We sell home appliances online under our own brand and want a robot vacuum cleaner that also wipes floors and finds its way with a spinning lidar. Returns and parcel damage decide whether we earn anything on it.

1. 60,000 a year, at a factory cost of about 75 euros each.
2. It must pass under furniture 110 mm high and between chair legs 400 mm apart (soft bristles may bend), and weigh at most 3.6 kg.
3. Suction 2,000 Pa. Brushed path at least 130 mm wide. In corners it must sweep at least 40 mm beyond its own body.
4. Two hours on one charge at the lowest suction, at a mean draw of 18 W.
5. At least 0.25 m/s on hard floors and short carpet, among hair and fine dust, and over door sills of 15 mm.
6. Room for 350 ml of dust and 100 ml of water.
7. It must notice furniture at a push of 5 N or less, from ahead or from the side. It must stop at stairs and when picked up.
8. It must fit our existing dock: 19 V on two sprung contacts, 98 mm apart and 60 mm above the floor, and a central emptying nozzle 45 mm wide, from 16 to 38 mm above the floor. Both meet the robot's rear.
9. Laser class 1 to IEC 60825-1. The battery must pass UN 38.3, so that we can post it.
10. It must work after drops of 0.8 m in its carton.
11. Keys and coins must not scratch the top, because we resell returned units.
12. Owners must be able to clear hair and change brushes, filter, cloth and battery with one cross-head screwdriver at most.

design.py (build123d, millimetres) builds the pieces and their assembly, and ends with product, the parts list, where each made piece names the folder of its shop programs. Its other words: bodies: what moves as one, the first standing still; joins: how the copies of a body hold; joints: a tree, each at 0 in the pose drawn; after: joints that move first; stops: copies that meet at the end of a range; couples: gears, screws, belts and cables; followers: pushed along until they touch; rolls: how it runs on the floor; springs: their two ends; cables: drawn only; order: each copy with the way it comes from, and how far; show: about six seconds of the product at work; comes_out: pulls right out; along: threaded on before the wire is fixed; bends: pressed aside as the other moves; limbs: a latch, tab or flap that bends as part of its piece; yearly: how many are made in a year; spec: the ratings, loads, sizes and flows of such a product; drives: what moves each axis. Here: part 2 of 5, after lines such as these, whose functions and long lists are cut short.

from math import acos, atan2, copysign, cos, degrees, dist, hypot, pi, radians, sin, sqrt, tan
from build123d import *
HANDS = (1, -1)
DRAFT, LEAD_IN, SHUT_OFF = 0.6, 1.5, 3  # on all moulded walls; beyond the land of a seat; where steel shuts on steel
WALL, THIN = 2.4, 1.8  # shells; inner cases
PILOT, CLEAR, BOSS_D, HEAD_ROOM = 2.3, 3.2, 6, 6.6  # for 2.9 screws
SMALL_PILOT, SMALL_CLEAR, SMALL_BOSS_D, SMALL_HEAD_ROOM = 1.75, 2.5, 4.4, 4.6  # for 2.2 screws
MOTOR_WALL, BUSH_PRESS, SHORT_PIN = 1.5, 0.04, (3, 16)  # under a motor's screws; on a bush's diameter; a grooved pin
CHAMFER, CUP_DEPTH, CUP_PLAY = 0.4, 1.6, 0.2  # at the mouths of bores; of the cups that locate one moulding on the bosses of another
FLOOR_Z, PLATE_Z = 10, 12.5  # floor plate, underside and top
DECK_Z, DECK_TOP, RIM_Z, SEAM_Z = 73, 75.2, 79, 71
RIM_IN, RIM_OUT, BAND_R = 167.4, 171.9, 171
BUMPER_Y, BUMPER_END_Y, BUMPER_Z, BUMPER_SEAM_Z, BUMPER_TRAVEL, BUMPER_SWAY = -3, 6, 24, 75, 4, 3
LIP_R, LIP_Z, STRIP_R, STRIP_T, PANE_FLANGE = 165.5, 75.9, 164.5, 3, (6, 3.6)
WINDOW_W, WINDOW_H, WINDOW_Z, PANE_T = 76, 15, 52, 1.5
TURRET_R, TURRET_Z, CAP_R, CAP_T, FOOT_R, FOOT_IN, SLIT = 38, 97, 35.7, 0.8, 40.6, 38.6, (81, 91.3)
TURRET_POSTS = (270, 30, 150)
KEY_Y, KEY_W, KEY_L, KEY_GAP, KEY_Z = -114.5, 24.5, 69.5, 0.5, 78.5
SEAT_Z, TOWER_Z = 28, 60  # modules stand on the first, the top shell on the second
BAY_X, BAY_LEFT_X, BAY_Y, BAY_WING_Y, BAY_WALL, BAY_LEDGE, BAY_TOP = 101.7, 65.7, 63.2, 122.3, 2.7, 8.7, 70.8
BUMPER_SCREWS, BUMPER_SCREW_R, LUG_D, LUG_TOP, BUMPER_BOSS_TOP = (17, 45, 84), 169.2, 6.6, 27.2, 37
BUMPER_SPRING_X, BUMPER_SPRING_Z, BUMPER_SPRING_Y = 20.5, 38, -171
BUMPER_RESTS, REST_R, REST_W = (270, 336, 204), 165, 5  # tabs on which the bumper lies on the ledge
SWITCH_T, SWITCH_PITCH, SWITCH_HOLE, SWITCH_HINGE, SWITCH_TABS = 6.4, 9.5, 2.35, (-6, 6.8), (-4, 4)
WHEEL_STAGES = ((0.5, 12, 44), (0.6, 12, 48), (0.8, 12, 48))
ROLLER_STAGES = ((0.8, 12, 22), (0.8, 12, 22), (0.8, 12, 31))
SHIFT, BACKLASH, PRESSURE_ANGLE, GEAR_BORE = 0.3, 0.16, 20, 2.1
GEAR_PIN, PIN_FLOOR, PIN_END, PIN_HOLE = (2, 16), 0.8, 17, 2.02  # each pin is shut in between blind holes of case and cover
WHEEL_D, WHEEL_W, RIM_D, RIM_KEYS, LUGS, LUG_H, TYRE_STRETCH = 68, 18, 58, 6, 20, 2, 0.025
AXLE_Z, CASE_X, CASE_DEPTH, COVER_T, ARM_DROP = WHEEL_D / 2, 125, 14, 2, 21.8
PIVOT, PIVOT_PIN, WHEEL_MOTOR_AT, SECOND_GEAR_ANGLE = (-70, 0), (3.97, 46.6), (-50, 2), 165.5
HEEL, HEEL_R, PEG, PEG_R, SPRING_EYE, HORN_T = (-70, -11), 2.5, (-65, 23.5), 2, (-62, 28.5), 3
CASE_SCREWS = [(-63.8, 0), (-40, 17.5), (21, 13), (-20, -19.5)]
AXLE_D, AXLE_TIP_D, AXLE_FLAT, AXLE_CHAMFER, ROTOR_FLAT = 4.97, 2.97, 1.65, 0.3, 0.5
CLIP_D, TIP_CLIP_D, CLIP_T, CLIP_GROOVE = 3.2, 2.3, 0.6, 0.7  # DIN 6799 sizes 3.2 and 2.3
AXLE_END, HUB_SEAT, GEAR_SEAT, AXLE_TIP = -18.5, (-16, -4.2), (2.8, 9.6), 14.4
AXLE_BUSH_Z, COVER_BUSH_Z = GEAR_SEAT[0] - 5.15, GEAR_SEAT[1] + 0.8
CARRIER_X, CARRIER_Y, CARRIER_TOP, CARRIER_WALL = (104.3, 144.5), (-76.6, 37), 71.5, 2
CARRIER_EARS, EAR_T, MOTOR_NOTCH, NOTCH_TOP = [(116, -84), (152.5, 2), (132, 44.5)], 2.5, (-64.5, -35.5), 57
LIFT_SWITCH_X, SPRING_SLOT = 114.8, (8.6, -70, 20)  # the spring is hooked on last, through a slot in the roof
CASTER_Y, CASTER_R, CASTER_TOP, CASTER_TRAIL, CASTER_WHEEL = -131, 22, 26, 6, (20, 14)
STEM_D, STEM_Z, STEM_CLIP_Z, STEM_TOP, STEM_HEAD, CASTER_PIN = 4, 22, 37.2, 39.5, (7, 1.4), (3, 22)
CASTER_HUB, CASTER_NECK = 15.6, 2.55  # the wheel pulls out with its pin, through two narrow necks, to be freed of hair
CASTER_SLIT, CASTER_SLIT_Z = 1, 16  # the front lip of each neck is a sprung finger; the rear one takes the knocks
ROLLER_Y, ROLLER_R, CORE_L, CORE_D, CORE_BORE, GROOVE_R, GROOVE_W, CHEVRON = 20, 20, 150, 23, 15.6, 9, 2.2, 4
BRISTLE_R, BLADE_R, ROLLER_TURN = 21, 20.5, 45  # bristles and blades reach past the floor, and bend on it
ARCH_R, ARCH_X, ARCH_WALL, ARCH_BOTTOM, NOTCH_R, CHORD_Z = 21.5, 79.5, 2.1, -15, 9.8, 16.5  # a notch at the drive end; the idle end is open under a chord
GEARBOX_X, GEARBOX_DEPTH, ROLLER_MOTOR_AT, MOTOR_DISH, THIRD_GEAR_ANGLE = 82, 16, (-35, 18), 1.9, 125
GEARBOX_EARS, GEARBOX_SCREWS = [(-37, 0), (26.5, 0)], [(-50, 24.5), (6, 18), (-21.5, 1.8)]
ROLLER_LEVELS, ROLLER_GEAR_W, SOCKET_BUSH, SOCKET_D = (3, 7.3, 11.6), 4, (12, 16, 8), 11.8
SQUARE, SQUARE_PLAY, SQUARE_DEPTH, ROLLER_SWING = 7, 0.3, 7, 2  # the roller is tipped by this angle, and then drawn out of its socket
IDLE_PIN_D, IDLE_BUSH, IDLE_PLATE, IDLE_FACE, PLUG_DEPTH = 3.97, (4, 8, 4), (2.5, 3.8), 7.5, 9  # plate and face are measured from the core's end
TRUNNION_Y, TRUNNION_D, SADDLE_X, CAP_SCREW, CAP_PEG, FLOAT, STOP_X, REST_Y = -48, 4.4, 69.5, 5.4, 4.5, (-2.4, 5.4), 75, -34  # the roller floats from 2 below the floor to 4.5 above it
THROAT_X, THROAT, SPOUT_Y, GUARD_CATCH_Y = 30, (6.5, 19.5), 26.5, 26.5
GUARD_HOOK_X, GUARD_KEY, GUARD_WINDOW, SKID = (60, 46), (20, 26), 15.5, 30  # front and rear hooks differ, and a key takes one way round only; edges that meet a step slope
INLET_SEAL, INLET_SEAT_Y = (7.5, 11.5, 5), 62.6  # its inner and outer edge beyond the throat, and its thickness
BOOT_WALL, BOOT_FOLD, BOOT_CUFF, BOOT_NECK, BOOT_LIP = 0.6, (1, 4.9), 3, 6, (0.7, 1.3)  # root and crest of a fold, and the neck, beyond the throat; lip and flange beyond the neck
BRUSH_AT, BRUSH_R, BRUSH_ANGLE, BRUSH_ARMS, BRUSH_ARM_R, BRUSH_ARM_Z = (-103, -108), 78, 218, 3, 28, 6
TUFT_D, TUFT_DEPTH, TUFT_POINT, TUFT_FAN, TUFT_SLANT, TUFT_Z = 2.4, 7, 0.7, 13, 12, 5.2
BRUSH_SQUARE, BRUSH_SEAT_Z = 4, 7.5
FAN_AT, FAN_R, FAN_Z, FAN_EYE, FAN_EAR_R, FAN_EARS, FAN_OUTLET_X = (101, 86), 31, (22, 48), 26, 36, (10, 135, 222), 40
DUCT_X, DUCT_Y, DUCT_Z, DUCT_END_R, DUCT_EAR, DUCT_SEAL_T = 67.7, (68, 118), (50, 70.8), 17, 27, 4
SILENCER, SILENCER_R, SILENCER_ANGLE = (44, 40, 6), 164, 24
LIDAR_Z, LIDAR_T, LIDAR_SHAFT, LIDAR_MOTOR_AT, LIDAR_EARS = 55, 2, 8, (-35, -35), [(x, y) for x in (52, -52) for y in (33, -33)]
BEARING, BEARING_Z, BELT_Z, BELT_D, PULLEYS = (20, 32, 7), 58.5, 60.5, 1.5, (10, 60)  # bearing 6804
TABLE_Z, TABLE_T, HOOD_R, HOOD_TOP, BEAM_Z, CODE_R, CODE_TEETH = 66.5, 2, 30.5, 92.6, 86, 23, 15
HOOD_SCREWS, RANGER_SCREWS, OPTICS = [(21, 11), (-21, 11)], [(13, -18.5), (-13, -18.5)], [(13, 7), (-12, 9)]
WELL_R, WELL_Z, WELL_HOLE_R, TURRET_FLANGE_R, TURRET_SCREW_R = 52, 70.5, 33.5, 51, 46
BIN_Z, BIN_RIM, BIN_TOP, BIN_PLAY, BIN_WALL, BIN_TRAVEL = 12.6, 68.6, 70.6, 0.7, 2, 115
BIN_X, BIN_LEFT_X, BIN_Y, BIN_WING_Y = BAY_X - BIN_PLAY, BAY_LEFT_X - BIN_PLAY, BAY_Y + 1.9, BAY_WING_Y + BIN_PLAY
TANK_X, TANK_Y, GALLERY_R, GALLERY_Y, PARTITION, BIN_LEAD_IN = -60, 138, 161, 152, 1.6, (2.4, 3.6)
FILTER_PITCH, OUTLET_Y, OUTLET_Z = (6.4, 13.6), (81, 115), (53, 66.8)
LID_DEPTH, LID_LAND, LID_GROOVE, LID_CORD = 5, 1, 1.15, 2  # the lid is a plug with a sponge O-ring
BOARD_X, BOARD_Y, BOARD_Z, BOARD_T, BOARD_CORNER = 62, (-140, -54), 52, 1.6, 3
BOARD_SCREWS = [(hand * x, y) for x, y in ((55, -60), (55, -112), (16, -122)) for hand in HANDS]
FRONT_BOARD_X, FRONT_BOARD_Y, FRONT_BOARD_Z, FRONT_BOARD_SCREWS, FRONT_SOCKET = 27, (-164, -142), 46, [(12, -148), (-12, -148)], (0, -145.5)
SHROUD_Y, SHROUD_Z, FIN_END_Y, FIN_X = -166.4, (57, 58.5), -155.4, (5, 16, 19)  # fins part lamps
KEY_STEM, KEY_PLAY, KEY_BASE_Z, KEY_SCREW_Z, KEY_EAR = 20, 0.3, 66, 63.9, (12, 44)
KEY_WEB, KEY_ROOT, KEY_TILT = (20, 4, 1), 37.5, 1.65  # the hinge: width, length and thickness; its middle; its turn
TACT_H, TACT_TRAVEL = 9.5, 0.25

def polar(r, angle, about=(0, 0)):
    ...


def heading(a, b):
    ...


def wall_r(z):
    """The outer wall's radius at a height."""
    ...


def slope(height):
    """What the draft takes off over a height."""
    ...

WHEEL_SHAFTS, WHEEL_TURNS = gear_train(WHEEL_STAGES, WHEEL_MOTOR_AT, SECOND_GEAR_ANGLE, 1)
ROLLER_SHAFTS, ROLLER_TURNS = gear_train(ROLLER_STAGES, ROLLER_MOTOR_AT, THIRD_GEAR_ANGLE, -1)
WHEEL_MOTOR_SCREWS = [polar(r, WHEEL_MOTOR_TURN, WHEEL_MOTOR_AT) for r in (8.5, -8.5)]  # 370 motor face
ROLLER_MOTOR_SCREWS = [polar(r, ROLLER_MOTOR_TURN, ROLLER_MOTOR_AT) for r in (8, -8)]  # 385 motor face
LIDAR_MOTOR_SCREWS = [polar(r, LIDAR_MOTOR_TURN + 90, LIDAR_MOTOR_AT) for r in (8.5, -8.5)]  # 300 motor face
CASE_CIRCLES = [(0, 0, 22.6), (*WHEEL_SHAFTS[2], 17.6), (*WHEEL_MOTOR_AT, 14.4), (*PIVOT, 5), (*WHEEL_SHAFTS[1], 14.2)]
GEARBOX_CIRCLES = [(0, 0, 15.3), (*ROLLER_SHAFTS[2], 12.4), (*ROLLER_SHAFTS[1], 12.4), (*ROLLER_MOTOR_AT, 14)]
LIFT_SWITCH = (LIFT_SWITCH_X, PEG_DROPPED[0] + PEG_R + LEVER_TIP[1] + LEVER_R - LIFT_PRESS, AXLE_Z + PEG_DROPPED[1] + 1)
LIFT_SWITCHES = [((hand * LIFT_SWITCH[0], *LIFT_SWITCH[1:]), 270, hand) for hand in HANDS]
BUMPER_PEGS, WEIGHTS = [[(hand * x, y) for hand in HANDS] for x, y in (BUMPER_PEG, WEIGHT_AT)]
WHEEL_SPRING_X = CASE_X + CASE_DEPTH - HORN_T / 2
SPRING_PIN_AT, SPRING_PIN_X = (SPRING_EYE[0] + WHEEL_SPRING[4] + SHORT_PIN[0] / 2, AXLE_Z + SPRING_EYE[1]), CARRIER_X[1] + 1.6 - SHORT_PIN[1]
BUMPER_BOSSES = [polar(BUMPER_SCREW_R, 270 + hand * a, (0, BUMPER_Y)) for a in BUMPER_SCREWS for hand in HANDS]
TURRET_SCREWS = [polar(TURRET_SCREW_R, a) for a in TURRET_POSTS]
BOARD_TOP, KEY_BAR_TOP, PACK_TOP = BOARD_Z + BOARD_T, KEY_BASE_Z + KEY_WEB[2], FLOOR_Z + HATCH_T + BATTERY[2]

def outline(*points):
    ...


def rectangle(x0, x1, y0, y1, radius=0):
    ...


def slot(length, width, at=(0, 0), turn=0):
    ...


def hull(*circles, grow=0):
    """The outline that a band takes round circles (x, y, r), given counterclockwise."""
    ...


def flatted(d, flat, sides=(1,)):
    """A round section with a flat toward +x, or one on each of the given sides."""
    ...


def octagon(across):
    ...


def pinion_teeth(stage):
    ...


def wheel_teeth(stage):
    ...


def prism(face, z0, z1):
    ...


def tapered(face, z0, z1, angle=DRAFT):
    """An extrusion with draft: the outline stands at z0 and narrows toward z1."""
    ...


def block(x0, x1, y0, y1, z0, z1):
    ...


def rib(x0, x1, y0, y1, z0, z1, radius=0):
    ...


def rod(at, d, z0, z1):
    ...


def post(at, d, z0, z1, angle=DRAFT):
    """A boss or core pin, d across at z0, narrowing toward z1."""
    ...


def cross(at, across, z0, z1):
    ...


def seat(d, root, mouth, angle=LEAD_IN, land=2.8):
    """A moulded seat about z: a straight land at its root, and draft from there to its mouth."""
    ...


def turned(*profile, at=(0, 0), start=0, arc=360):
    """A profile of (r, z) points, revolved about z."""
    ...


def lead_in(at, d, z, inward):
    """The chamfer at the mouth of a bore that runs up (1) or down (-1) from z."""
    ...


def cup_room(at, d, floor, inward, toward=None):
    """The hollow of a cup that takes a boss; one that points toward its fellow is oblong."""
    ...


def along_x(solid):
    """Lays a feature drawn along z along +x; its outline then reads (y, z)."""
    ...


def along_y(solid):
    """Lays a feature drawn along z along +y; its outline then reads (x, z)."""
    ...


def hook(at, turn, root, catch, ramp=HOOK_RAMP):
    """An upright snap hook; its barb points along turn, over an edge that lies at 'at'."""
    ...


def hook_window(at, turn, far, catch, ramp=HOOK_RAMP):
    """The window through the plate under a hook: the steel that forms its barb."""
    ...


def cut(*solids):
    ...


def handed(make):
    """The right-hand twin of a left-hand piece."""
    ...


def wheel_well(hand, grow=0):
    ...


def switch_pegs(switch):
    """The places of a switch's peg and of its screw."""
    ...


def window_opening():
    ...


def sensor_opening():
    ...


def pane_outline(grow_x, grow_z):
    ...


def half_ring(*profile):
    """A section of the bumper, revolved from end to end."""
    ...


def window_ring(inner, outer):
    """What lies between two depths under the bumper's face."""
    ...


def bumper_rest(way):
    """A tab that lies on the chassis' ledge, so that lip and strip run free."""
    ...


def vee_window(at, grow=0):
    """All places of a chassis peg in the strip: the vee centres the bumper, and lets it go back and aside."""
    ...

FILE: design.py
def make_bumper():
    band = wall_r(BUMPER_SEAM_Z) - 0.35
    with BuildPart() as bumper:
        add(half_ring((wall_r(BUMPER_Z) - WALL, BUMPER_Z), (wall_r(BUMPER_Z), BUMPER_Z), (wall_r(BUMPER_SEAM_Z), BUMPER_SEAM_Z), (band, BUMPER_SEAM_Z), (band - 0.05, 76.5),
                      (RIM_OUT, RIM_Z), (RIM_IN, RIM_Z), (LIP_R + 1, LIP_Z + 1.2), (LIP_R, LIP_Z + 1.1), (LIP_R, LIP_Z + 0.1), (wall_r(LIP_Z) - WALL, LIP_Z)))
        for at in BUMPER_BOSSES:
            root = polar(BUMPER_SCREW_R + 3.2, heading((0, BUMPER_Y), at), (0, BUMPER_Y))
            add(tapered(hull((*at, 2.4), (*root, 1.3)), BUMPER_BOSS_TOP, LUG_TOP))
        cut(*[post(at, SMALL_PILOT, LUG_TOP, BUMPER_BOSS_TOP - 1.4) for at in BUMPER_BOSSES])
        for hand in HANDS:
            # Seat and peg of a spring
            spring = (hand * BUMPER_SPRING_X, BUMPER_SPRING_Z)
            add([along_y(cross(spring, 8, -175.2, BUMPER_SPRING_Y)), along_y(cross(spring, 5.2, BUMPER_SPRING_Y, BUMPER_SPRING_Y + 6))])
        add([bumper_rest(way) for way in BUMPER_RESTS])
        cut(window_opening())
        cut(sensor_opening())  # for the wall sensor
    return bumper.part


def make_front_window():
    with BuildPart() as pane:
        add(window_ring(WALL + PANE_T, WALL) & pane_outline(*PANE_FLANGE))
        add(window_ring(WALL + 0.5, 0.8) & pane_outline(-0.4, -0.4))
    return pane.part


def make_bumper_strip():
    low, r = BUMPER_Z - STRIP_T, wall_r(BUMPER_Z) - 0.3
    with BuildPart() as strip:
        add(half_ring((STRIP_R, low), (r - 1.2, low), (r, low + 1.2), (r, BUMPER_Z), (STRIP_R, BUMPER_Z)))
        add([post(at, LUG_D, BUMPER_Z, LUG_TOP) for at in BUMPER_BOSSES])
        add([prism(vee_window(at, 2), low, BUMPER_Z) & rod((0, BUMPER_Y), 2 * STRIP_R + 4, low, BUMPER_Z) for at in BUMPER_PEGS])
        cut(*[prism(vee_window(at, 0.02), low, BUMPER_Z) for at in BUMPER_PEGS])
        cut(*[post(at, SMALL_HEAD_ROOM, low, LUG_TOP - 2) for at in BUMPER_BOSSES], *[rod(at, SMALL_CLEAR, low, LUG_TOP) for at in BUMPER_BOSSES])
    return strip.part


def make_turret_cover():
    recess, ceiling, flange_top = TURRET_Z - CAP_T, TURRET_Z - CAP_T - 2, WELL_Z + 2
    with BuildPart() as cover:
        with BuildSketch(Plane.XZ):
            with BuildLine():
                Polyline((TURRET_R - 1.4, TURRET_Z), (CAP_R + 0.1, TURRET_Z), (CAP_R + 0.1, recess), (0, recess), (0, ceiling), (TURRET_R - 2.4, ceiling), (TURRET_R - 2.2, SLIT[1]), (TURRET_R, SLIT[1]), (TURRET_R - 0.1, TURRET_Z - 1.4))
                RadiusArc((TURRET_R - 0.1, TURRET_Z - 1.4), (TURRET_R - 1.4, TURRET_Z), -1.4)
            make_face()
        revolve(axis=Axis.Z)
        leg = turned((TURRET_R - 3.8, ceiling + 0.5), (TURRET_R - 1, ceiling + 0.5), (TURRET_R, SLIT[1]), (FOOT_IN, SLIT[0]), (FOOT_IN + 1, SLIT[0] - 4), (TURRET_R - 3.6, SLIT[0] - 4), start=-10, arc=20)
        add([(leg & rib(0, 50, -1.5, 1.5, ceiling + 0.5, WELL_Z)).moved(Rot(0, 0, angle)) for angle in TURRET_POSTS])
        add(turned((FOOT_IN + 0.15, WELL_Z), (TURRET_FLANGE_R, WELL_Z), (TURRET_FLANGE_R, flange_top), (FOOT_R, flange_top), (FOOT_R - 0.15, SLIT[0] - 1), (FOOT_R - 1, SLIT[0]), (FOOT_IN, SLIT[0])))
        cut(*[rod(at, CLEAR, WELL_Z, flange_top) for at in TURRET_SCREWS])
    return cover.part


def make_turret_cap():
    with BuildPart() as cap:
        with BuildSketch():
            Circle(CAP_R)
        extrude(amount=CAP_T)
    return cap.part


def make_key():
    """One half of the pill, hinged by a thin web to a bar; drawn about the pill's middle. It is smoked, and a lamp shines through it."""
    half, (near, far) = KEY_WEB[0] / 2, [KEY_ROOT + way * KEY_WEB[1] / 2 for way in (-1, 1)]
    ears = [(hand * KEY_EAR[0], KEY_EAR[1]) for hand in HANDS]
    with BuildPart() as key:
        add(tapered(slot(KEY_L + 0.2, KEY_W + 0.2, turn=90), KEY_BASE_Z, KEY_Z) & rib(-20, 20, KEY_GAP / 2, 50, KEY_BASE_Z, 90))
        fillet(key.faces().sort_by(Axis.Z)[-1].edges(), 0.4)
        add([block(-half, half, near - 8, near, KEY_BASE_Z, KEY_BASE_Z + 2.2), block(-half, half, near, far, KEY_BASE_Z, KEY_BAR_TOP)])
        cut(tapered(slot(KEY_L - 3, KEY_W - 3, turn=90), KEY_BASE_Z, KEY_Z - THIN) & rib(-20, 20, THIN, 50, KEY_BASE_Z, 90))
        add(post((0, KEY_STEM), 3, KEY_Z - 1, BOARD_TOP + TACT_H + KEY_PLAY))
        add([prism(rectangle(-KEY_EAR[0] - 5, KEY_EAR[0] + 5, far, 2 * KEY_EAR[1] - far, 1), KEY_BAR_TOP - 2, KEY_BAR_TOP)] + [rod(at, 5.4, KEY_SCREW_Z, KEY_BAR_TOP) for at in ears])
        cut(*[rod(at, SMALL_CLEAR, KEY_SCREW_Z, KEY_BAR_TOP) for at in ears])
    return key.part


def circuit_board(x, ys, screws):
    with BuildPart() as board:
        extrude(rectangle(-x, x, *ys, BOARD_CORNER), BOARD_T)
        with Locations(*[(*at, BOARD_T) for at in screws]):
            Hole(CLEAR / 2)
    return board.part


def make_main_board():
    return circuit_board(BOARD_X, BOARD_Y, BOARD_SCREWS)


def make_front_board():
    return circuit_board(FRONT_BOARD_X, FRONT_BOARD_Y, FRONT_BOARD_SCREWS)


def make_sensor_shroud():
    """A roof with fins: each beacon receiver sees its own side only,"""
    low, (roof, top), (middle, side, mouth), bend = FRONT_BOARD_Z + BOARD_T, SHROUD_Z, FIN_X, FRONT_BOARD_Y[0] + 1
    with BuildPart() as shroud:
        add([prism(rectangle(-FRONT_BOARD_X + 2, FRONT_BOARD_X - 2, SHROUD_Y - 0.4, FIN_END_Y + 4, 2), roof, top)] + [rod(at, 9.4, roof, top) for at in FRONT_BOARD_SCREWS])
        add([post(at, 9.2, roof, low) for at in FRONT_BOARD_SCREWS])
        for hand in HANDS:
            fins = [((middle, FIN_END_Y - 0.7), (middle, SHROUD_Y + 0.7)), ((side, FIN_END_Y - 0.7), (side, bend)), ((side, bend), (mouth, SHROUD_Y + 0.7))]
            add([tapered(hull(*[(hand * x, y, 0.7) for x, y in fin]), roof, low) for fin in fins])
        cut(*[post(at, HEAD_ROOM - 0.2, top, low + 1.5) for at in FRONT_BOARD_SCREWS], *[rod(at, CLEAR, low, top) for at in FRONT_BOARD_SCREWS])
    return shroud.part


# ---------------------------------------------------------------- wheel modules and caster


def pinion(stage, width, bore):
    with BuildPart() as gear:
        extrude(pinion_teeth(stage), width)
        extrude(bore, width, mode=Mode.SUBTRACT)  # pressed on the motor's shaft
    return gear.part


def cluster(wheel, wheel_w, small, small_w):
    """A wheel with the next stage's pinion on it; the wheel is cored to a web."""
    rim, hub = wheel[0] * (wheel[2] / 2 - 1.25 - SHIFT) - 1.6, small[0] * (small[1] / 2 + 1 + SHIFT) + 0.4
    with BuildPart() as gear:
        extrude(wheel_teeth(wheel), wheel_w)
        extrude(pinion_teeth(small).moved(Pos(0, 0, wheel_w)), small_w)
        if rim - hub > 2:
            cut(turned((hub, wheel_w), (hub + 0.2, 2.2), (rim - 0.2, 2.2), (rim, wheel_w)))
        Hole(GEAR_BORE / 2)
    return gear.part


def make_wheel_pinion():
    return pinion(WHEEL_STAGES[0], 5, flatted(1.95, ROTOR_FLAT - 0.01))


def make_first_gear():
    return cluster(WHEEL_STAGES[0], 4, WHEEL_STAGES[1], 6.6)


def make_second_gear():
    return cluster(WHEEL_STAGES[1], 4.5, WHEEL_STAGES[2], 6.5)


def make_axle_gear():
    width, length = 5.5, GEAR_SEAT[1] - GEAR_SEAT[0]
    with BuildPart() as gear:
        extrude(wheel_teeth(WHEEL_STAGES[2]), width)
        cut(turned((4.6, width), (4.7, 2.4), (15.8, 2.4), (16, width)))
        add(post((0, 0), 9.2, width, length))
        extrude(flatted(AXLE_D - 0.04, AXLE_FLAT - 0.02, HANDS), length, mode=Mode.SUBTRACT)
    return gear.part


def axle_profile():
    """Radius and height of each corner, from the wheel's end."""
    r, tip, groove, c = AXLE_D / 2, AXLE_TIP_D / 2, HUB_SEAT[0] - CLIP_GROOVE, AXLE_CHAMFER
    return [(r - c, AXLE_END), (r, AXLE_END + c), (r, groove), (CLIP_D / 2, groove), (CLIP_D / 2, HUB_SEAT[0]), (r, HUB_SEAT[0]), (r, GEAR_SEAT[1] - c), (r - c, GEAR_SEAT[1]),
            (TIP_CLIP_D / 2, GEAR_SEAT[1]), (TIP_CLIP_D / 2, GEAR_SEAT[1] + CLIP_GROOVE), (tip, GEAR_SEAT[1] + CLIP_GROOVE), (tip, AXLE_TIP - c), (tip - c, AXLE_TIP)]


def make_axle():
    with BuildPart() as axle:
        with BuildSketch(Plane.XZ):
            with BuildLine():
                Polyline((0, AXLE_END), *axle_profile(), (0, AXLE_TIP), close=True)
            make_face()
        revolve(axis=Axis.Z)
        cut(*[block(way * AXLE_FLAT, way * 5, -5, 5, *ends) for way in HANDS for ends in ((AXLE_END, HUB_SEAT[1]), GEAR_SEAT)])  # flats for hub and gear
    return axle.part


def rim_keys(z):
    """Ribs across the rim, from its flange at z, which key the tyre."""
    return [rib(RIM_D / 2 - 1.6, RIM_D / 2 + 1, -1.2, 1.2, z, z + WHEEL_W - 1.5).moved(Rot(0, 0, 360 * k / RIM_KEYS)) for k in range(RIM_KEYS)]


def make_wheel_hub():
    inner, r = -1 - WHEEL_W, RIM_D / 2
    web = HUB_SEAT[0] + 2
    with BuildPart() as hub:
        add(turned((0, HUB_SEAT[0]), (7, HUB_SEAT[0]), (9, inner), (r + 1.5, inner), (r + 1.5, inner + 1.5), (r, inner + 1.5), (r - slope(WHEEL_W), -1), (r - 2, -1),
                   (r - 2.2, inner + 2), (10, inner + 2), (8, web), (4.9, web), (4.75, HUB_SEAT[1]), (0, HUB_SEAT[1])))
        add([rib(4, r - 1, -0.7, 0.7, inner + 1.9, -7).moved(Rot(0, 0, 30 + 60 * k)) - post((0, 0), 18, inner, HUB_SEAT[0] + 0.5, 33) for k in range(6)])
        add(rim_keys(inner + 1.5))
        cut(*[tapered(flatted(AXLE_D + 0.03, AXLE_FLAT + 0.02, HANDS), sum(HUB_SEAT) / 2, end, -DRAFT) for end in HUB_SEAT])
    return hub.part


def make_tyre():
    """Two staggered rows of lugs beside a middle rib."""
    r, half, inner = WHEEL_D / 2, (WHEEL_W - 1.5) / 2, RIM_D / 2 * (1 - TYRE_STRETCH)
    with BuildPart() as tyre:
        add(turned((inner, -half), (r - LUG_H, -half), (r - LUG_H, -1), (r, -1), (r, 1), (r - LUG_H, 1), (r - LUG_H, half), (inner - slope(WHEEL_W), half)))
        for way in HANDS:
            lug = turned((r - LUG_H, way), (r, way), (r, way * (half - 1)), (r - 0.8, way * half), (r - LUG_H, way * half), arc=200 / LUGS)
            with PolarLocations(0, LUGS, start_angle=way * 90 / LUGS):
                add(lug)
        cut(*rim_keys(-half))
    return tyre.part

def make_left_wheel_case():
    (u, v), (eye_u, eye_v), fin = PIVOT, SPRING_EYE, CASE_DEPTH - HORN_T
    inboard = CARRIER_X[0] + 0.4 - CASE_X
    with BuildPart() as case:
        add(tapered(hull(*CASE_CIRCLES), CASE_DEPTH, 0))
        # Horn with the spring's hook and the peg for the lift switch; heel for the drop stop
        horn = outline((u - 2, v + 3), (eye_u + 7, 10), (eye_u, 20), (eye_u, eye_v + 3.5), (eye_u - 5.5, eye_v + 3.5), (eye_u - 5.5, eye_v + 1.8), (eye_u - 3.6, eye_v + 0.8), (eye_u - 3.6, eye_v - 0.8), (eye_u - 7, eye_v - 3))
        add([prism(horn, fin, CASE_DEPTH), prism(hull((u, v, 4.5), (*HEEL, HEEL_R)), fin, CASE_DEPTH), post(PEG, 2 * PEG_R + 0.3, fin, LIFT_SWITCH_X + 3.5 - CASE_X)])
        add([post(PIVOT, 9.2, 0, inboard), post((0, 0), 13.4, 0, HUB_SEAT[1] + 0.2)])
        add([post(at, SMALL_BOSS_D + 0.8, CASE_DEPTH, 0) for at in CASE_SCREWS[1:]])
        room = tapered(hull(*CASE_CIRCLES, grow=-THIN), CASE_DEPTH, 2)
        cut(room - post(PIVOT, 8.8, 2, CASE_DEPTH) - [post(at, SMALL_BOSS_D + 0.4, 2, CASE_DEPTH) for at in CASE_SCREWS])
        add([rod(WHEEL_SHAFTS[1], 4.6, 2, 2.85), rod(WHEEL_SHAFTS[2], 4.6, 2, 2.15)])
        cut(rod((0, 0), 9 - BUSH_PRESS, AXLE_BUSH_Z, 3), rod((0, 0), 6, -10, 0), rod(PIVOT, PIVOT_PIN[0] + 0.2, inboard, 0), post(PIVOT, 5.2, CASE_DEPTH, inboard + 4))
        cut(rod(WHEEL_MOTOR_AT, 6.5, 0, 2), *[rod(at, 2.8, 0, 2) for at in WHEEL_MOTOR_SCREWS], *[rod(at, PIN_HOLE, PIN_FLOOR, 3) for at in WHEEL_SHAFTS[1:3]])
        cut(*[rod(at, 5.4, MOTOR_WALL, 2) for at in WHEEL_MOTOR_SCREWS], *[post(at, SMALL_PILOT, CASE_DEPTH, 3) for at in CASE_SCREWS])
        cut(lead_in((0, 0), 9, 2, -1), lead_in(PIVOT, PIVOT_PIN[0] + 0.2, inboard, 1), lead_in(WHEEL_SHAFTS[1], PIN_HOLE, 2.85, -1), lead_in(WHEEL_SHAFTS[2], PIN_HOLE, 2.15, -1))
    return case.part


def make_left_wheel_cover():
    top = CASE_DEPTH + COVER_T
    with BuildPart() as cover:
        extrude(hull(*CASE_CIRCLES).moved(Pos(0, 0, CASE_DEPTH)), COVER_T)
        add([rod(at, SMALL_BOSS_D + 0.8, CASE_DEPTH, top) for at in CASE_SCREWS[1:]])
        lip = prism(hull(*CASE_CIRCLES, grow=-THIN - 0.15), CASE_DEPTH - 0.6, CASE_DEPTH) - prism(hull(*CASE_CIRCLES, grow=-THIN - 1.2), 0, top)
        add(lip - [rod(at, 9, 0, top) for at in CASE_SCREWS] - rod(PIVOT, 12, 0, top))
        add([post(at, 4.8, top, PIN_END + 1, 5) for at in WHEEL_SHAFTS[1:3]])
        add([rod(WHEEL_SHAFTS[1], 4.6, 13.75, top), rod(WHEEL_SHAFTS[2], 4.6, 13.45, top), post((0, 0), 10, CASE_DEPTH, COVER_BUSH_Z + 0.4), post(PIVOT, 7.4, top, CARRIER_X[1] - 0.4 - CASE_X)])
        add(cross(WHEEL_MOTOR_AT, 4.4, CASE_DEPTH, 8.5))  # keeps the pinion on its shaft
        cut(rod((0, 0), 6 - BUSH_PRESS, 0, COVER_BUSH_Z + 4), rod((0, 0), 4, 0, AXLE_TIP + 0.5), rod(PIVOT, PIVOT_PIN[0] + 0.2, 0, 30))
        cut(*[rod(at, PIN_HOLE, 0, PIN_END) for at in WHEEL_SHAFTS[1:3]], *[rod(at, SMALL_CLEAR, 0, top) for at in CASE_SCREWS])
        cut(lead_in((0, 0), 6, COVER_BUSH_Z + 0.4, 1), lead_in(PIVOT, PIVOT_PIN[0] + 0.2, CARRIER_X[1] - 0.4 - CASE_X, -1), lead_in(WHEEL_SHAFTS[1], PIN_HOLE, 13.75, 1), lead_in(WHEEL_SHAFTS[2], PIN_HOLE, 13.45, 1))
    return cover.part


def carrier_shell(inset):
    """The carrier's hood, solid, at a depth under its outside."""
    y0, y1 = CARRIER_Y
    side = outline((y0 - 9, 0), (y1 + 9, 0), (y1 + 9, 41.5 - 1.4 * inset), (21 - 0.4 * inset, CARRIER_TOP - inset), (y0 + 4 + 0.4 * inset, CARRIER_TOP - inset), (y0 - 9, 56 - 1.4 * inset))
    return tapered(wheel_well(1, CARRIER_WALL - inset), SEAT_Z, CARRIER_TOP) & along_x(prism(side, 90, 160))


def pivot_bore(x0, x1):
    return along_x(rod((PIVOT[0], AXLE_Z + PIVOT[1]), PIVOT_PIN[0] + 0.1, x0, x1))


def spring_bore():
    return along_x(rod(SPRING_PIN_AT, SHORT_PIN[0] - 0.03, SPRING_PIN_X - 1, 180))


def make_left_wheel_carrier():
    (x0, x1), (y0, y1) = CARRIER_X, CARRIER_Y
    roof, (pin_y, pin_z) = CARRIER_TOP - CARRIER_WALL, SPRING_PIN_AT
    cups = CARRIER_EARS[0], CARRIER_EARS[2]
    with BuildPart() as carrier:
        add(carrier_shell(0))
        for x, y in CARRIER_EARS:
            root = (min(max(x, x0), x1 - 4), min(max(y, y0 + 4), y1 - 4))
            add(prism(hull((x, y, 4.7), (*root, 6.5)), SEAT_Z, SEAT_Z + EAR_T))
        add([rod(at, 9.2, SEAT_Z - CUP_DEPTH, SEAT_Z) for at in cups])
        cut(cup_room(cups[0], BOSS_D - 0.15, SEAT_Z, 1), cup_room(cups[1], BOSS_D - 0.15, SEAT_Z, 1, cups[0]))
        cut(carrier_shell(CARRIER_WALL))
        cut(along_x(prism(outline((MOTOR_NOTCH[0], SEAT_Z), (MOTOR_NOTCH[1], SEAT_Z), (MOTOR_NOTCH[1] - 0.5, NOTCH_TOP), (MOTOR_NOTCH[0] + 10, NOTCH_TOP), (MOTOR_NOTCH[0] + 0.3, 45)), 100, 106)))
        add(rib(CASE_X + 2, CASE_X + 4.4, 0, 7, roof + 1, AXLE_Z + CASE_CIRCLES[0][2] - 0.1))  # the arm stops here
        add(rib(SPRING_PIN_X, SPRING_PIN_X + 2.6, pin_y - 4.5, y1, roof + 1, pin_z - 4.5) & carrier_shell(1))  # with the wall, it carries the pin for the spring's hook
        cut(prism(rectangle(WHEEL_SPRING_X - SPRING_SLOT[0] / 2, WHEEL_SPRING_X + SPRING_SLOT[0] / 2, *SPRING_SLOT[1:], 2), roof, CARRIER_TOP))
        pegs = switch_pegs(LIFT_SWITCHES[0])
        face = LIFT_SWITCH[2] + SWITCH_T / 2
        add([post(pegs[0], 3.6, roof + 1, face), post(pegs[1], SMALL_BOSS_D + 0.3, roof + 1, face), post(pegs[0], SWITCH_HOLE - 0.1, face, face - 3)])
        cut(post(pegs[1], SMALL_PILOT, face, roof - 2))
        cut(pivot_bore(90, 160), spring_bore(), *[rod(at, CLEAR, SEAT_Z, SEAT_Z + EAR_T) for at in CARRIER_EARS])
    return carrier.part


def pin_profile(d, length):
    """A headed pin: the head under z = 0, the shank along +z."""
    r, rim, high = d / 2, STEM_HEAD[0] / 2, STEM_HEAD[1]
    return [(0, -high), (rim - 0.3, -high), (rim, 0.3 - high), (rim, 0), (r, 0), (r, length - 0.3), (r - 0.3, length), (0, length)]


def grooved(profile, z):
    with BuildPart() as pin:
        add(turned(*profile))
        cut(rod((0, 0), 10, z, z + CLIP_GROOVE) - rod((0, 0), CLIP_D, z, z + CLIP_GROOVE))
    return pin.part


PIVOT_CLIP_Z = CARRIER_X[1] - CARRIER_X[0] + 2 * CARRIER_WALL + 0.1
PIVOT_PROFILE, IDLE_PROFILE = pin_profile(*PIVOT_PIN), pin_profile(IDLE_PIN_D, PLUG_DEPTH + IDLE_FACE)


def make_pivot_pin():
    return grooved(PIVOT_PROFILE, PIVOT_CLIP_Z)


def make_right_wheel_case():
    return handed(make_left_wheel_case)


def make_right_wheel_cover():
    return handed(make_left_wheel_cover)


def make_right_wheel_carrier():
    return handed(make_left_wheel_carrier)


def caster_pocket(grow):
    d = CASTER_WHEEL[0]
    return rectangle(-CASTER_HUB / 2 - 0.2 - grow, CASTER_HUB / 2 + 0.2 + grow, CASTER_TRAIL - d / 2 - 0.8 - grow, CASTER_TRAIL + d / 2 + 3 + grow, 1 + grow)


def caster_dome(inset):
    r, low = CASTER_R - inset, 6 + inset
    with BuildPart() as dome:
        with BuildSketch(Plane.XZ):
            with BuildLine():
                Polyline((r - 9, low), (0, low), (0, CASTER_TOP), (r, CASTER_TOP), (r - 0.15, low + 9))
                RadiusArc((r - 0.15, low + 9), (r - 9, low), 9.2)
            make_face()
        revolve(axis=Axis.Z)
    return dome.part


def caster_slot():
    """The seat of the wheel's pin, and the neck by which it snaps in from below."""
    (d, length), z = CASTER_PIN, CASTER_WHEEL[0] / 2
    half = [(CASTER_NECK / 2, z), (CASTER_NECK / 2, z - 1.6), (d / 2 + 0.4, 5)]
    neck = outline(*[(CASTER_TRAIL + y, height) for y, height in half], *[(CASTER_TRAIL - y, height) for y, height in half[::-1]])
    return along_x(rod((CASTER_TRAIL, z), d + 0.02, -length / 2 - 0.2, length / 2 + 0.2) + prism(neck, -length / 2 - 0.2, length / 2 + 0.2))


def caster_slits(wall=0):
    """The outline of the slits round the two fingers, or of the wall that closes them in."""
    x, face, room = CASTER_PIN[1] / 2, CASTER_TRAIL - CASTER_PIN[0] / 2, CASTER_SLIT + wall
    return rib(-x - room, x + room, face - THIN - room, face + room, 5, CASTER_SLIT_Z + wall)


def caster_fingers():
    """They hang from the top of the slits, down past the pin."""
    x, face, z = CASTER_PIN[1] / 2, CASTER_TRAIL - CASTER_PIN[0] / 2, CASTER_WHEEL[0] / 2
    side = outline((face - THIN, CASTER_SLIT_Z), (face - THIN + 0.2, 5), (CASTER_TRAIL, 5), (CASTER_TRAIL, z), (face, z), (face + 0.1, CASTER_SLIT_Z))
    return along_x(prism(side, -x, x)) & rib(-x, x, 0, 2 * CASTER_TRAIL, CASTER_SLIT_Z, 5)


def make_caster_fork():
    with BuildPart() as fork:
        add(caster_dome(0))
        cheeks = rib(-CASTER_PIN[1] / 2 - 1.6, CASTER_PIN[1] / 2 + 1.6, CASTER_TRAIL - 3.2, CASTER_TRAIL + 3.2, 5, CASTER_WHEEL[0] / 2 + 3.2)
        cut(caster_dome(THIN) - tapered(caster_pocket(THIN), 5, STEM_Z + 2) - cheeks - caster_slits(1.6))
        add(post((0, 0), 8.4, STEM_Z + 1, CASTER_TOP + 2))
        cut(tapered(caster_pocket(0.1), 5, STEM_Z), rod((0, 0), STEM_D - 0.04, STEM_Z, 40))
        cut(caster_slits() - caster_fingers(), caster_slot())
    return fork.part


def make_caster_wheel():
    r, half = CASTER_WHEEL[0] / 2, CASTER_WHEEL[1] / 2
    with BuildPart() as wheel:
        with BuildSketch(Plane.XZ):
            with BuildLine():
                Polyline((r - 1, half), (r - 3, half), (r - 3.1, 1), (3.5, 1), (3.4, CASTER_HUB / 2), (0, CASTER_HUB / 2), (0, -CASTER_HUB / 2), (3.4, -CASTER_HUB / 2), (3.5, -1), (r - 3.1, -1), (r - 3, -half), (r - 1, -half))
                ThreePointArc((r - 1, -half), (r, 0), (r - 1, half))
            make_face()
        revolve(axis=Axis.Z)
        Hole(CASTER_PIN[0] / 2 + 0.1)
    return wheel.part


def stem_profile():
    r, head, low = STEM_D / 2, STEM_HEAD[0] / 2, STEM_Z - STEM_HEAD[1]
    return [(0, low), (head - 0.3, low), (head, low + 0.3), (head, STEM_Z), (r, STEM_Z), (r, STEM_TOP - 0.3), (r - 0.3, STEM_TOP), (0, STEM_TOP)]


def make_caster_stem():
    return grooved(stem_profile(), STEM_CLIP_Z)


# ---------------------------------------------------------------- roller module


def arch(r, x):
    """A half barrel over the roller, on walls that spread toward the floor."""
    spread = r + slope(-ARCH_BOTTOM)
    with BuildSketch() as section:
        with BuildLine():
            Polyline((r, 0), (spread, ARCH_BOTTOM), (-spread, ARCH_BOTTOM), (-r, 0))
            ThreePointArc((-r, 0), (0, r), (r, 0))
        make_face()
    return along_x(prism(section.face(), -x - 1, x + 1)) & rib(-x, x, -40, 40, ARCH_BOTTOM, 40)


def throat(grow):
    return rectangle(-THROAT_X - grow, THROAT_X + grow, THROAT[0] - grow, THROAT[1] + grow, 2 + grow)


def end_openings():
    """The notch for the gear case's spigot, and the open idle end."""
    notch = along_x(prism(hull((0, 0, NOTCH_R), (0, ARCH_BOTTOM - 5, NOTCH_R + 0.3)), ARCH_X - 2, GEARBOX_X + 2))
    return notch, arch(ARCH_R, GEARBOX_X + 4) & block(-GEARBOX_X - 2, 2 - ARCH_X, -40, 40, ARCH_BOTTOM, CHORD_Z)


def guard_key(grow=0):
    return block(GUARD_KEY[0] - grow, GUARD_KEY[1] + grow, -ARCH_R - ARCH_WALL - 4 * grow, 1.3 - ARCH_R, ARCH_BOTTOM, ARCH_BOTTOM + 2.6 + grow)


GUARD_HOOKS = [((hand * x, way * GUARD_CATCH_Y), -90 * way) for hand in HANDS for x, way in zip(GUARD_HOOK_X, (-1, 1))]


def housing_shell():
    """The housing's barrel, solid; it is widest at the roller's axis."""
    outer = ARCH_R + ARCH_WALL
    return arch(outer, GEARBOX_X + slope(-ARCH_BOTTOM)) & (rib(-GEARBOX_X, GEARBOX_X, -outer, outer, 0, ARCH_BOTTOM) + block(-90, 90, -30, 30, 0, 30))


def ear_pilots():
    return [along_x(post(at, SMALL_PILOT, GEARBOX_X, GEARBOX_X - 8.2)) for at in GEARBOX_EARS]


def make_roller_housing():
    end = GEARBOX_X
    with BuildPart() as housing:
        add(housing_shell())
        add(along_y(tapered(throat(THIN + 0.3), 5, SPOUT_Y)))
        add([block(x - 7, x + 7, y * 0.8, y, -1, 1) for (x, y), turn in GUARD_HOOKS])  # ledges for the guard
        for hand in HANDS:
            # Arm with its trunnion
            web = rectangle(hand * (SADDLE_X + 3.4), hand * end, TRUNNION_Y - 4, -ARCH_R)
            add([prism(web, -1, 1), block(hand * (end - 3.2), hand * end, TRUNNION_Y - 3, -ARCH_R, -3, 3)])
            add(along_x(rod((TRUNNION_Y, 0), TRUNNION_D, hand * (SADDLE_X - 3.5), hand * (end - 1))))
        add([along_x(rod(at, 5, end - 9.4, end)) for at in GEARBOX_EARS] + [block(end - 9.4, end, ARCH_R, GEARBOX_EARS[1][0], -1, 1)])
        cut(arch(ARCH_R, ARCH_X), along_y(tapered(throat(0.3), SPOUT_Y, 0)), *end_openings(), guard_key(0.15))
        cut(*ear_pilots())
    return housing.part


def make_throat_boot():
    """A cuff for the spout, thin folds, and a neck that snaps into the bay's wall; each ring is its place beyond the spout's end, and its size beyond the throat."""
    (root, crest), (lip, flange), w = BOOT_FOLD, BOOT_LIP, BOOT_WALL
    front, seat_z = [y - ROLLER_Y - SPOUT_Y for y in (BAY_Y - BAY_WALL, INLET_SEAT_Y)]
    inner = [(-BOOT_CUFF, THIN), (0.8, THIN), (3.6, crest), (4.4, crest), (7.8, root), (9.2, root), (12.6, crest), (seat_z + 1, crest)]
    outer = [(z + 0.7 * w * shift, size + w) for (z, size), shift in zip(inner, (0, -1, -1, 1, 1, -1, -1, 0))]
    with BuildPart() as boot:
        loft([throat(size).moved(Pos(0, 0, SPOUT_Y + z)) for z, size in outer], ruled=True)
        add([prism(throat(BOOT_NECK + size), SPOUT_Y + z0, SPOUT_Y + z1) for size, z0, z1 in ((lip, front - 1, front), (0, front, seat_z), (flange, seat_z, seat_z + 1))])
        loft([throat(size).moved(Pos(0, 0, SPOUT_Y + z)) for z, size in inner], ruled=True, mode=Mode.SUBTRACT)
    return boot.part


def make_inlet_seal():
    inner, outer, thickness = INLET_SEAL
    with BuildPart() as seal:
        extrude(throat(outer), thickness)
        extrude(throat(inner), thickness, mode=Mode.SUBTRACT)
    return seal.part


def make_pivot_cap():
    """Drawn about its screw; a peg keeps it from turning."""
    with BuildPart() as cap:
        with BuildSketch():
            with Locations((0, 1)):
                RectangleRounded(6.4, 15.6, 2)
            Circle(CLEAR / 2, mode=Mode.SUBTRACT)
            with Locations((0, -CAP_PEG)):
                Circle(1.05, mode=Mode.SUBTRACT)
        extrude(amount=2)
    return cap.part


def make_roller_gear_case():
    bush, (bore, outside, length) = ROLLER_LEVELS[2] - 4.6, SOCKET_BUSH
    with BuildPart() as case:
        add([tapered(hull(*GEARBOX_CIRCLES, grow=slope(GEARBOX_DEPTH)), 0, GEARBOX_DEPTH)] + [post(at, SMALL_BOSS_D + 0.9, 0, GEARBOX_DEPTH) for at in GEARBOX_SCREWS])
        add([prism(hull((*at, 3.2), (at[0] * 0.3, 4, 7)), 0, 2) for at in GEARBOX_EARS] + [rod((0, 0), 2 * NOTCH_R - 0.2, -2.2, 0), rod(ROLLER_MOTOR_AT, 25.6, -MOTOR_DISH, 0)])
        room = tapered(hull(*GEARBOX_CIRCLES, grow=-THIN), GEARBOX_DEPTH, 2)
        cut(room - [post(at, SMALL_BOSS_D + 0.4, 2, GEARBOX_DEPTH) for at in GEARBOX_SCREWS] - post((0, 0), outside + 3.4, 2, bush - 0.4, LEAD_IN))
        add([post(at, 5, 2, level - 0.15) for at, level in zip(ROLLER_SHAFTS[1:3], ROLLER_LEVELS)])
        cut(seat(outside - 2 * BUSH_PRESS, bush - length, bush, -LEAD_IN), post((0, 0), bore + 1.4, 0, -3, 5))
        cut(post(ROLLER_MOTOR_AT, 22, 2, MOTOR_WALL - MOTOR_DISH, 3), rod(ROLLER_MOTOR_AT, 10.1, -2, 2), *[rod(at, 2.8, -2, 2) for at in ROLLER_MOTOR_SCREWS])
        cut(*[rod(at, PIN_HOLE, PIN_FLOOR, GEARBOX_DEPTH) for at in ROLLER_SHAFTS[1:3]], *[rod(at, SMALL_CLEAR, 0, 2) for at in GEARBOX_EARS])
        cut(*[post(at, SMALL_PILOT, GEARBOX_DEPTH, 3) for at in GEARBOX_SCREWS], *[lead_in(at, PIN_HOLE, level - 0.15, -1) for at, level in zip(ROLLER_SHAFTS[1:3], ROLLER_LEVELS)])
    return case.part


def make_roller_gear_cover():
    top, faces = GEARBOX_DEPTH + COVER_T, [(at, level + 2 * ROLLER_GEAR_W + 0.45) for at, level in zip(ROLLER_SHAFTS[1:3], ROLLER_LEVELS)]
    with BuildPart() as cover:
        extrude(hull(*GEARBOX_CIRCLES).moved(Pos(0, 0, GEARBOX_DEPTH)), COVER_T)
        add([rod(at, SMALL_BOSS_D + 0.8, GEARBOX_DEPTH, top) for at in GEARBOX_SCREWS])
        lip = prism(hull(*GEARBOX_CIRCLES, grow=-THIN - 0.15), GEARBOX_DEPTH - 1, GEARBOX_DEPTH) - prism(hull(*GEARBOX_CIRCLES, grow=-THIN - 1.2), 0, top)
        add(lip - rod((0, 0), 38, 0, top))
        add([post(at, 5, top - 1, face) for at, face in faces] + [rod((0, 0), 9, ROLLER_LEVELS[2] + ROLLER_GEAR_W + 0.15, top)])
        cut(*[rod(at, PIN_HOLE, 0, PIN_END) for at, face in faces], *[rod(at, SMALL_CLEAR, 0, top) for at in GEARBOX_SCREWS])
        cut(*[lead_in(at, PIN_HOLE, min(face, GEARBOX_DEPTH), 1) for at, face in faces])
        cut(rod((0, 0), 4, 0, GEARBOX_DEPTH + 0.5))  # clears the gate mark of the socket gear
    return cover.part


def make_roller_pinion():
    return pinion(ROLLER_STAGES[0], 4.6, Face(Wire.make_circle(2.28 / 2)))


def make_roller_gear():
    return cluster(ROLLER_STAGES[0], ROLLER_GEAR_W, ROLLER_STAGES[1], ROLLER_GEAR_W + 0.3)


def drive_square(play=0):
    half = (SQUARE + play) / 2
    return rectangle(-half, half, -half, half, 1 + play / 2)


def make_socket_gear():
    level, back, mouth = ROLLER_LEVELS[2], ROLLER_LEVELS[2] + ROLLER_GEAR_W, ARCH_X - GEARBOX_X
    with BuildPart() as gear:
        extrude(wheel_teeth(ROLLER_STAGES[2]).moved(Pos(0, 0, level)), ROLLER_GEAR_W)
        add([seat(SOCKET_D, level - 4.5, mouth, 0.8), post((0, 0), 14.4, level, level - 4.5, 3)])
        cut(turned((4.8, back), (5.6, back - 2), (9, back - 2), (9.2, back)))
        cut(tapered(drive_square(SQUARE_PLAY), mouth, level + 2), tapered(drive_square(SQUARE_PLAY + 0.6), mouth, mouth + 0.6, 30))
    return gear.part


def chevron(width):
    """The V that a bristle row or a blade follows, seen from outside the roller."""
    x = CORE_L / 2 - 1
    line = ((-x, -CHEVRON), (0, CHEVRON), (x, -CHEVRON))
    return outline(*[(a, b - width / 2) for a, b in line], *[(a, b + width / 2) for a, b in line[::-1]])


def core_bore(hand):
    return along_x(tapered(octagon(CORE_BORE), hand * CORE_L / 2, hand))


def make_roller_core():
    with BuildPart() as core:
        add(along_x(rod((0, 0), CORE_D, -CORE_L / 2, CORE_L / 2)))
        cut(*[core_bore(hand) for hand in HANDS])
        cut(*[prism(chevron(GROOVE_W), GROOVE_R, CORE_D).moved(Rot(90 * k, 0, 0)) for k in range(4)])
    return core.part


def roller_plug():
    """Flange and eight-sided plug of a roller end; z points away from the core."""
    with BuildPart() as plug:
        add([rod((0, 0), CORE_D + 2, 0, 2), tapered(octagon(CORE_BORE + 0.08), 0, -PLUG_DEPTH)])
    return plug.part


def make_drive_plug():
    mouth = ARCH_X - CORE_L / 2
    shoulder, end = mouth - 0.5, mouth + SQUARE_DEPTH
    with BuildPart() as plug:
        add([roller_plug(), post((0, 0), SOCKET_D, 2, shoulder, 10), tapered(drive_square(), shoulder, end), tapered(drive_square(-0.2), end, end + 0.6, 30)])
        cut(post((0, 0), CORE_BORE - 4.4, -PLUG_DEPTH, 0), post((0, 0), 3.4, 0, end - 2))
    return plug.part


def make_idle_plug():
    with BuildPart() as plug:
        add([roller_plug(), rod((0, 0), 7, 2, IDLE_PLATE[0] - 0.1)])
        cut(post((0, 0), CORE_BORE - 3.6, -PLUG_DEPTH, 0) - post((0, 0), 8, 0, -PLUG_DEPTH), rod((0, 0), IDLE_PIN_D - 0.04, -PLUG_DEPTH, 3), lead_in((0, 0), IDLE_PIN_D, -PLUG_DEPTH, 1))
    return plug.part


def make_idle_pin():
    """Plain, so that the bearing slides off by hand; housing and guard hold it in place."""
    with BuildPart() as pin:
        add(turned(*IDLE_PROFILE))
    return pin.part


def make_idle_block():
    """It shuts the idle end of the housing, behind the chord and a rib of the guard; drawn about the roller's axis, from the core's end outward."""
    r, (inner, outer), (bore, outside, length) = ARCH_R - 0.2, IDLE_PLATE, IDLE_BUSH
    with BuildPart() as bearing:
        with BuildSketch(Plane.XY.offset(inner)):
            Circle(r)
            add(rectangle(-r, r, ARCH_BOTTOM, 0))
            add(rectangle(-r, r, -r, ARCH_BOTTOM), mode=Mode.SUBTRACT)
        extrude(amount=outer - inner)
        add(post((0, 0), outside + 4, outer, IDLE_FACE))
        cut(rod((0, 0), outside - BUSH_PRESS, inner, inner + length), rod((0, 0), bore + 0.6, inner, IDLE_FACE), lead_in((0, 0), outside, inner, 1))
    return bearing.part


def make_roller_blade():
    with BuildPart() as blade:
        add(tapered(chevron(GROOVE_W - 0.06), GROOVE_R, BLADE_R + 0.5, 2.5))
        add(along_x(rod((0, 0), 2 * BLADE_R, -CORE_L, CORE_L)), mode=Mode.INTERSECT)
    return blade.part


def guard_windows():
    return [hook_window(at, turn, ARCH_BOTTOM - 2, 1) for at, turn in GUARD_HOOKS]


def skid_y(z):
    """The slope behind the guard's window, which runs on down the lip."""
    return GUARD_WINDOW + (ARCH_BOTTOM - 1 - z) / tan(radians(SKID))


def lip_section():
    root, low = ARCH_BOTTOM - 1.2, ARCH_BOTTOM - 4
    return [(skid_y(root), root), (skid_y(low), low), (skid_y(low) + 2, low), (skid_y(low) + 2, root)]


def make_roller_guard():
    low, top, y, x = ARCH_BOTTOM - 2, ARCH_BOTTOM, GUARD_CATCH_Y + 2.5, CORE_L / 2 + 1
    (front, root), rear = lip_section()[0], lip_section()[-1][0]
    with BuildPart() as guard:
        add(along_x(prism(outline((-y, top), (-y, top - 1), (-y + 2, low), (y, low), (y, top)), -GEARBOX_X, GEARBOX_X - 0.3)))
        window = outline((-GUARD_WINDOW, top), (-GUARD_WINDOW, low), (rear + 0.1, low), (rear + 0.1, root), (front, root), (GUARD_WINDOW, top - 1), (GUARD_WINDOW, top))
        cut(along_x(prism(window, -x, x)))
        add([block(-x, ARCH_X - 0.25, way * (ARCH_R - 1.3), way * (ARCH_R - 0.1), top, top + 2) for way in HANDS] + [guard_key()])  # these locate it in the housing
        add(block(-CORE_L / 2 - IDLE_PLATE[1] - 1.8, -CORE_L / 2 - IDLE_PLATE[1] - 0.2, -15, 15, top, top + 2.6))  # holds the foot of the idle block
        cut(*guard_windows())
        add([hook(at, turn, top, 1) for at, turn in GUARD_HOOKS])
    return guard.part


def make_guard_lip():
    with BuildPart() as lip:
        with BuildSketch(Plane.YZ):
            add(outline(*lip_section()))
        extrude(amount=CORE_L / 2 + 0.8, both=True)
    return lip.part


# ---------------------------------------------------------------- side brush, fan duct, lidar


def brush_hub_moulding():
    z, top, low = BRUSH_ARM_Z, 12.5, BRUSH_ARM_Z - 2.2
    with BuildPart() as hub:
        add(turned((0, low), (10, low), (12, z), (12, z + 1), (9.5, FLOOR_Z - 1), (4.2, FLOOR_Z - 1), (4.1, top), (0, top)))
        with PolarLocations(0, BRUSH_ARMS):
            add(along_x(prism(slot(6, 4.4, (0, z), 90), 9, BRUSH_ARM_R)))
        cut(turned((4.2, FLOOR_Z), (4.3, z), (8.2, z), (8.3, FLOOR_Z)), rod((0, 0), 5.6, low, BRUSH_SEAT_Z - 1.5), rod((0, 0), 2.7, low, top))
        cut(block(-BRUSH_SQUARE / 2 - 0.05, BRUSH_SQUARE / 2 + 0.05, -BRUSH_SQUARE / 2 - 0.05, BRUSH_SQUARE / 2 + 0.05, BRUSH_SEAT_Z, top))
    return hub.part


def make_side_brush_hub():
    hole = along_x(turned((0, -TUFT_DEPTH - TUFT_POINT), (TUFT_D / 2, -TUFT_DEPTH), (TUFT_D / 2, 1), (0, 1)))
    with BuildPart() as hub:
        add(brush_hub_moulding())
        with PolarLocations(0, BRUSH_ARMS):
            cut(hole.moved(Pos(BRUSH_ARM_R, 0, TUFT_Z) * Rot(0, TUFT_SLANT, 0)))
    return hub.part


def duct_plan(inset):
    (y0, y1), r = DUCT_Y, DUCT_END_R
    return hull((*FAN_AT, r), (DUCT_X - 2, y1 - 10, 10), (DUCT_X - 2, y0 + 10, 10), grow=-inset)


def duct_room():
    low, high = DUCT_Z[0] + THIN, DUCT_Z[1] - THIN
    return prism(duct_plan(THIN + 0.2), low, high) & along_x(rib(0, 200, low, high, DUCT_X, 130))


def make_fan_duct():
    low, high = DUCT_Z
    ears = [(FAN_AT[0], FAN_AT[1] + way * DUCT_EAR) for way in HANDS]
    with BuildPart() as duct:
        add(tapered(duct_plan(0), low, high) & block(DUCT_X, 200, 0, 200, 0, 100))
        add([prism(hull((*at, 3.6), (*FAN_AT, 9)), low, low + THIN) for at in ears] + [rod(at, 5.6, FAN_Z[1], low) for at in ears])
        cut(duct_room(), rod(FAN_AT, FAN_EYE, low, low + 3), *[rod(at, 2.8, FAN_Z[1], low + THIN) for at in ears])
    return duct.part


def make_duct_seal():
    with BuildPart() as seal:
        extrude(rectangle(*DUCT_Y, *DUCT_Z, 1), DUCT_SEAL_T)
        extrude(rectangle(*OUTLET_Y, OUTLET_Z[0], BIN_RIM - LID_DEPTH + 0.5, 1), DUCT_SEAL_T, mode=Mode.SUBTRACT)
    return seal.part


def make_fan_seal():
    with BuildPart() as seal:
        with BuildSketch():
            Circle(DUCT_END_R + 0.5)
            Circle(FAN_EYE / 2, mode=Mode.SUBTRACT)
        extrude(amount=3)
    return seal.part


def make_silencer_foam():
    with BuildPart() as foam:
        with BuildSketch():
            RectangleRounded(*SILENCER[:2], 1)
        extrude(amount=SILENCER[2])
    return foam.part


def make_lidar_base():
    top, bore, width, cups = LIDAR_Z + LIDAR_T, BEARING[0], BEARING[2], (LIDAR_EARS[1], LIDAR_EARS[2])
    with BuildPart() as base:
        extrude(hull((*LIDAR_EARS[0], 4.8), (*LIDAR_EARS[2], 4.8), (*LIDAR_EARS[3], 4.8), (*LIDAR_MOTOR_AT, 14.5), (*LIDAR_EARS[1], 4.8)).moved(Pos(0, 0, LIDAR_Z)), LIDAR_T)
        add([post((0, 0), bore + 2.8, top, BEARING_Z, 5), seat(bore - 0.1, BEARING_Z, BEARING_Z + width - 0.2)])
        chamfer(base.edges().sort_by(Axis.Z)[-1], 0.4)
        # The ring that the light gate counts; its one narrow tooth marks dead ahead
        add([block(CODE_R - 0.6, CODE_R + 0.6, -half, half, top, top + 3).moved(Rot(0, 0, 270 + 360 * k / CODE_TEETH)) for k, half in enumerate([1.2] + [2.4] * (CODE_TEETH - 1))])
        add([rod(at, 9, top, top + CUP_DEPTH) for at in cups])
        cut(cup_room(cups[0], BOSS_D, top, -1), cup_room(cups[1], BOSS_D, top, -1, cups[0]))
        add([rib(-44, 44, 34.5, 36, top, top + 3)] + [rib(hand * 53, hand * 54.5, -26, 26, top, top + 3) for hand in HANDS])
        cut(post((0, 0), 16.2, LIDAR_Z, 70), rod(LIDAR_MOTOR_AT, 6.1, LIDAR_Z, top), *[rod(at, 2.2, LIDAR_Z, top) for at in LIDAR_MOTOR_SCREWS], *[rod(at, CLEAR, LIDAR_Z, top) for at in LIDAR_EARS])
    return base.part


def belt_groove(pitch):
    """A vee in which the cord's middle runs on the pitch diameter."""
    r, half = pitch / 2, BELT_D / 2
    return turned((r - half, BELT_Z - 0.43), (r + 1.2, BELT_Z - 1.56), (r + 1.2, BELT_Z + 1.56), (r - half, BELT_Z + 0.43))


def make_lidar_turntable():
    r, ring, top, low, mouth = PULLEYS[1] / 2, BEARING[1] / 2, TABLE_Z + TABLE_T, BELT_Z - 2.5, BEARING_Z + 0.2
    with BuildPart() as table:
        add(turned((8, top), (r + 0.65, top), (r + 0.8, low), (r - 2.2, low), (r - 2.3, TABLE_Z), (ring + 2.1, TABLE_Z), (ring + 2, mouth), (ring + 0.4, mouth),
                   (ring - 1.1, mouth + 1.5), (ring - 1.7, TABLE_Z), (8, TABLE_Z)))
        cut(seat(BEARING[1] + 0.1, BEARING_Z + BEARING[2], mouth, -LEAD_IN))
        cut(belt_groove(PULLEYS[1]), block(-2.3, 2.3, -CODE_R - 3.3, -CODE_R + 3.3, TABLE_Z, top))
        cut(*[rod(at, SMALL_CLEAR, TABLE_Z, top) for at in HOOD_SCREWS], *[rod(at, 2.8, TABLE_Z, top) for at in RANGER_SCREWS])
    return table.part


def make_lidar_pulley():
    with BuildPart() as pulley:
        add([rod((0, 0), PULLEYS[0] + 1.6, BELT_Z - 2, BELT_Z + 2), rod((0, 0), 4.4, BELT_Z, LIDAR_Z + LIDAR_SHAFT + 1.2)])
        cut(belt_groove(PULLEYS[0]), rod((0, 0), 1.95, 0, LIDAR_Z + LIDAR_SHAFT), lead_in((0, 0), 1.95, BELT_Z - 2, 1))  # it is pressed on as far as its cap
    return pulley.part


def optic_openings():
    return [along_y(rod((x, BEAM_Z), d + 0.5, -50, -20)) for x, d in OPTICS]


def make_lidar_hood():
    low = TABLE_Z + TABLE_T
    with BuildPart() as hood:
        add(post((0, 0), 2 * HOOD_R, low, HOOD_TOP))
        fillet(hood.edges().sort_by(Axis.Z)[-1], 1.5)
        cut(post((0, 0), 2 * HOOD_R - 3.2, low, HOOD_TOP - 1.6))
        add([post(at, SMALL_BOSS_D + 0.1, HOOD_TOP - 1, low) for at in HOOD_SCREWS])
        cut(*[post(at, SMALL_PILOT, low, low + 14) for at in HOOD_SCREWS], *optic_openings())
    return hood.part


# ---------------------------------------------------------------- bin and mop


def bin_plan(inset=0):
    x, left, y, wing = BIN_X - inset, BIN_LEFT_X - inset, BIN_Y + inset, BIN_WING_Y + inset
    return outline((-x, y), (left - BIN_LEAD_IN[0], y), (left, y + BIN_LEAD_IN[1]), (left, wing), (x, wing), (x, 200), (-x, 200))

def inside_of(r, top=BIN_TOP):
    """A cone, r at the bin's rim, that narrows toward its floor."""
    return post((0, 0), 2 * r + 2 * slope(top - BIN_RIM), top, 0)
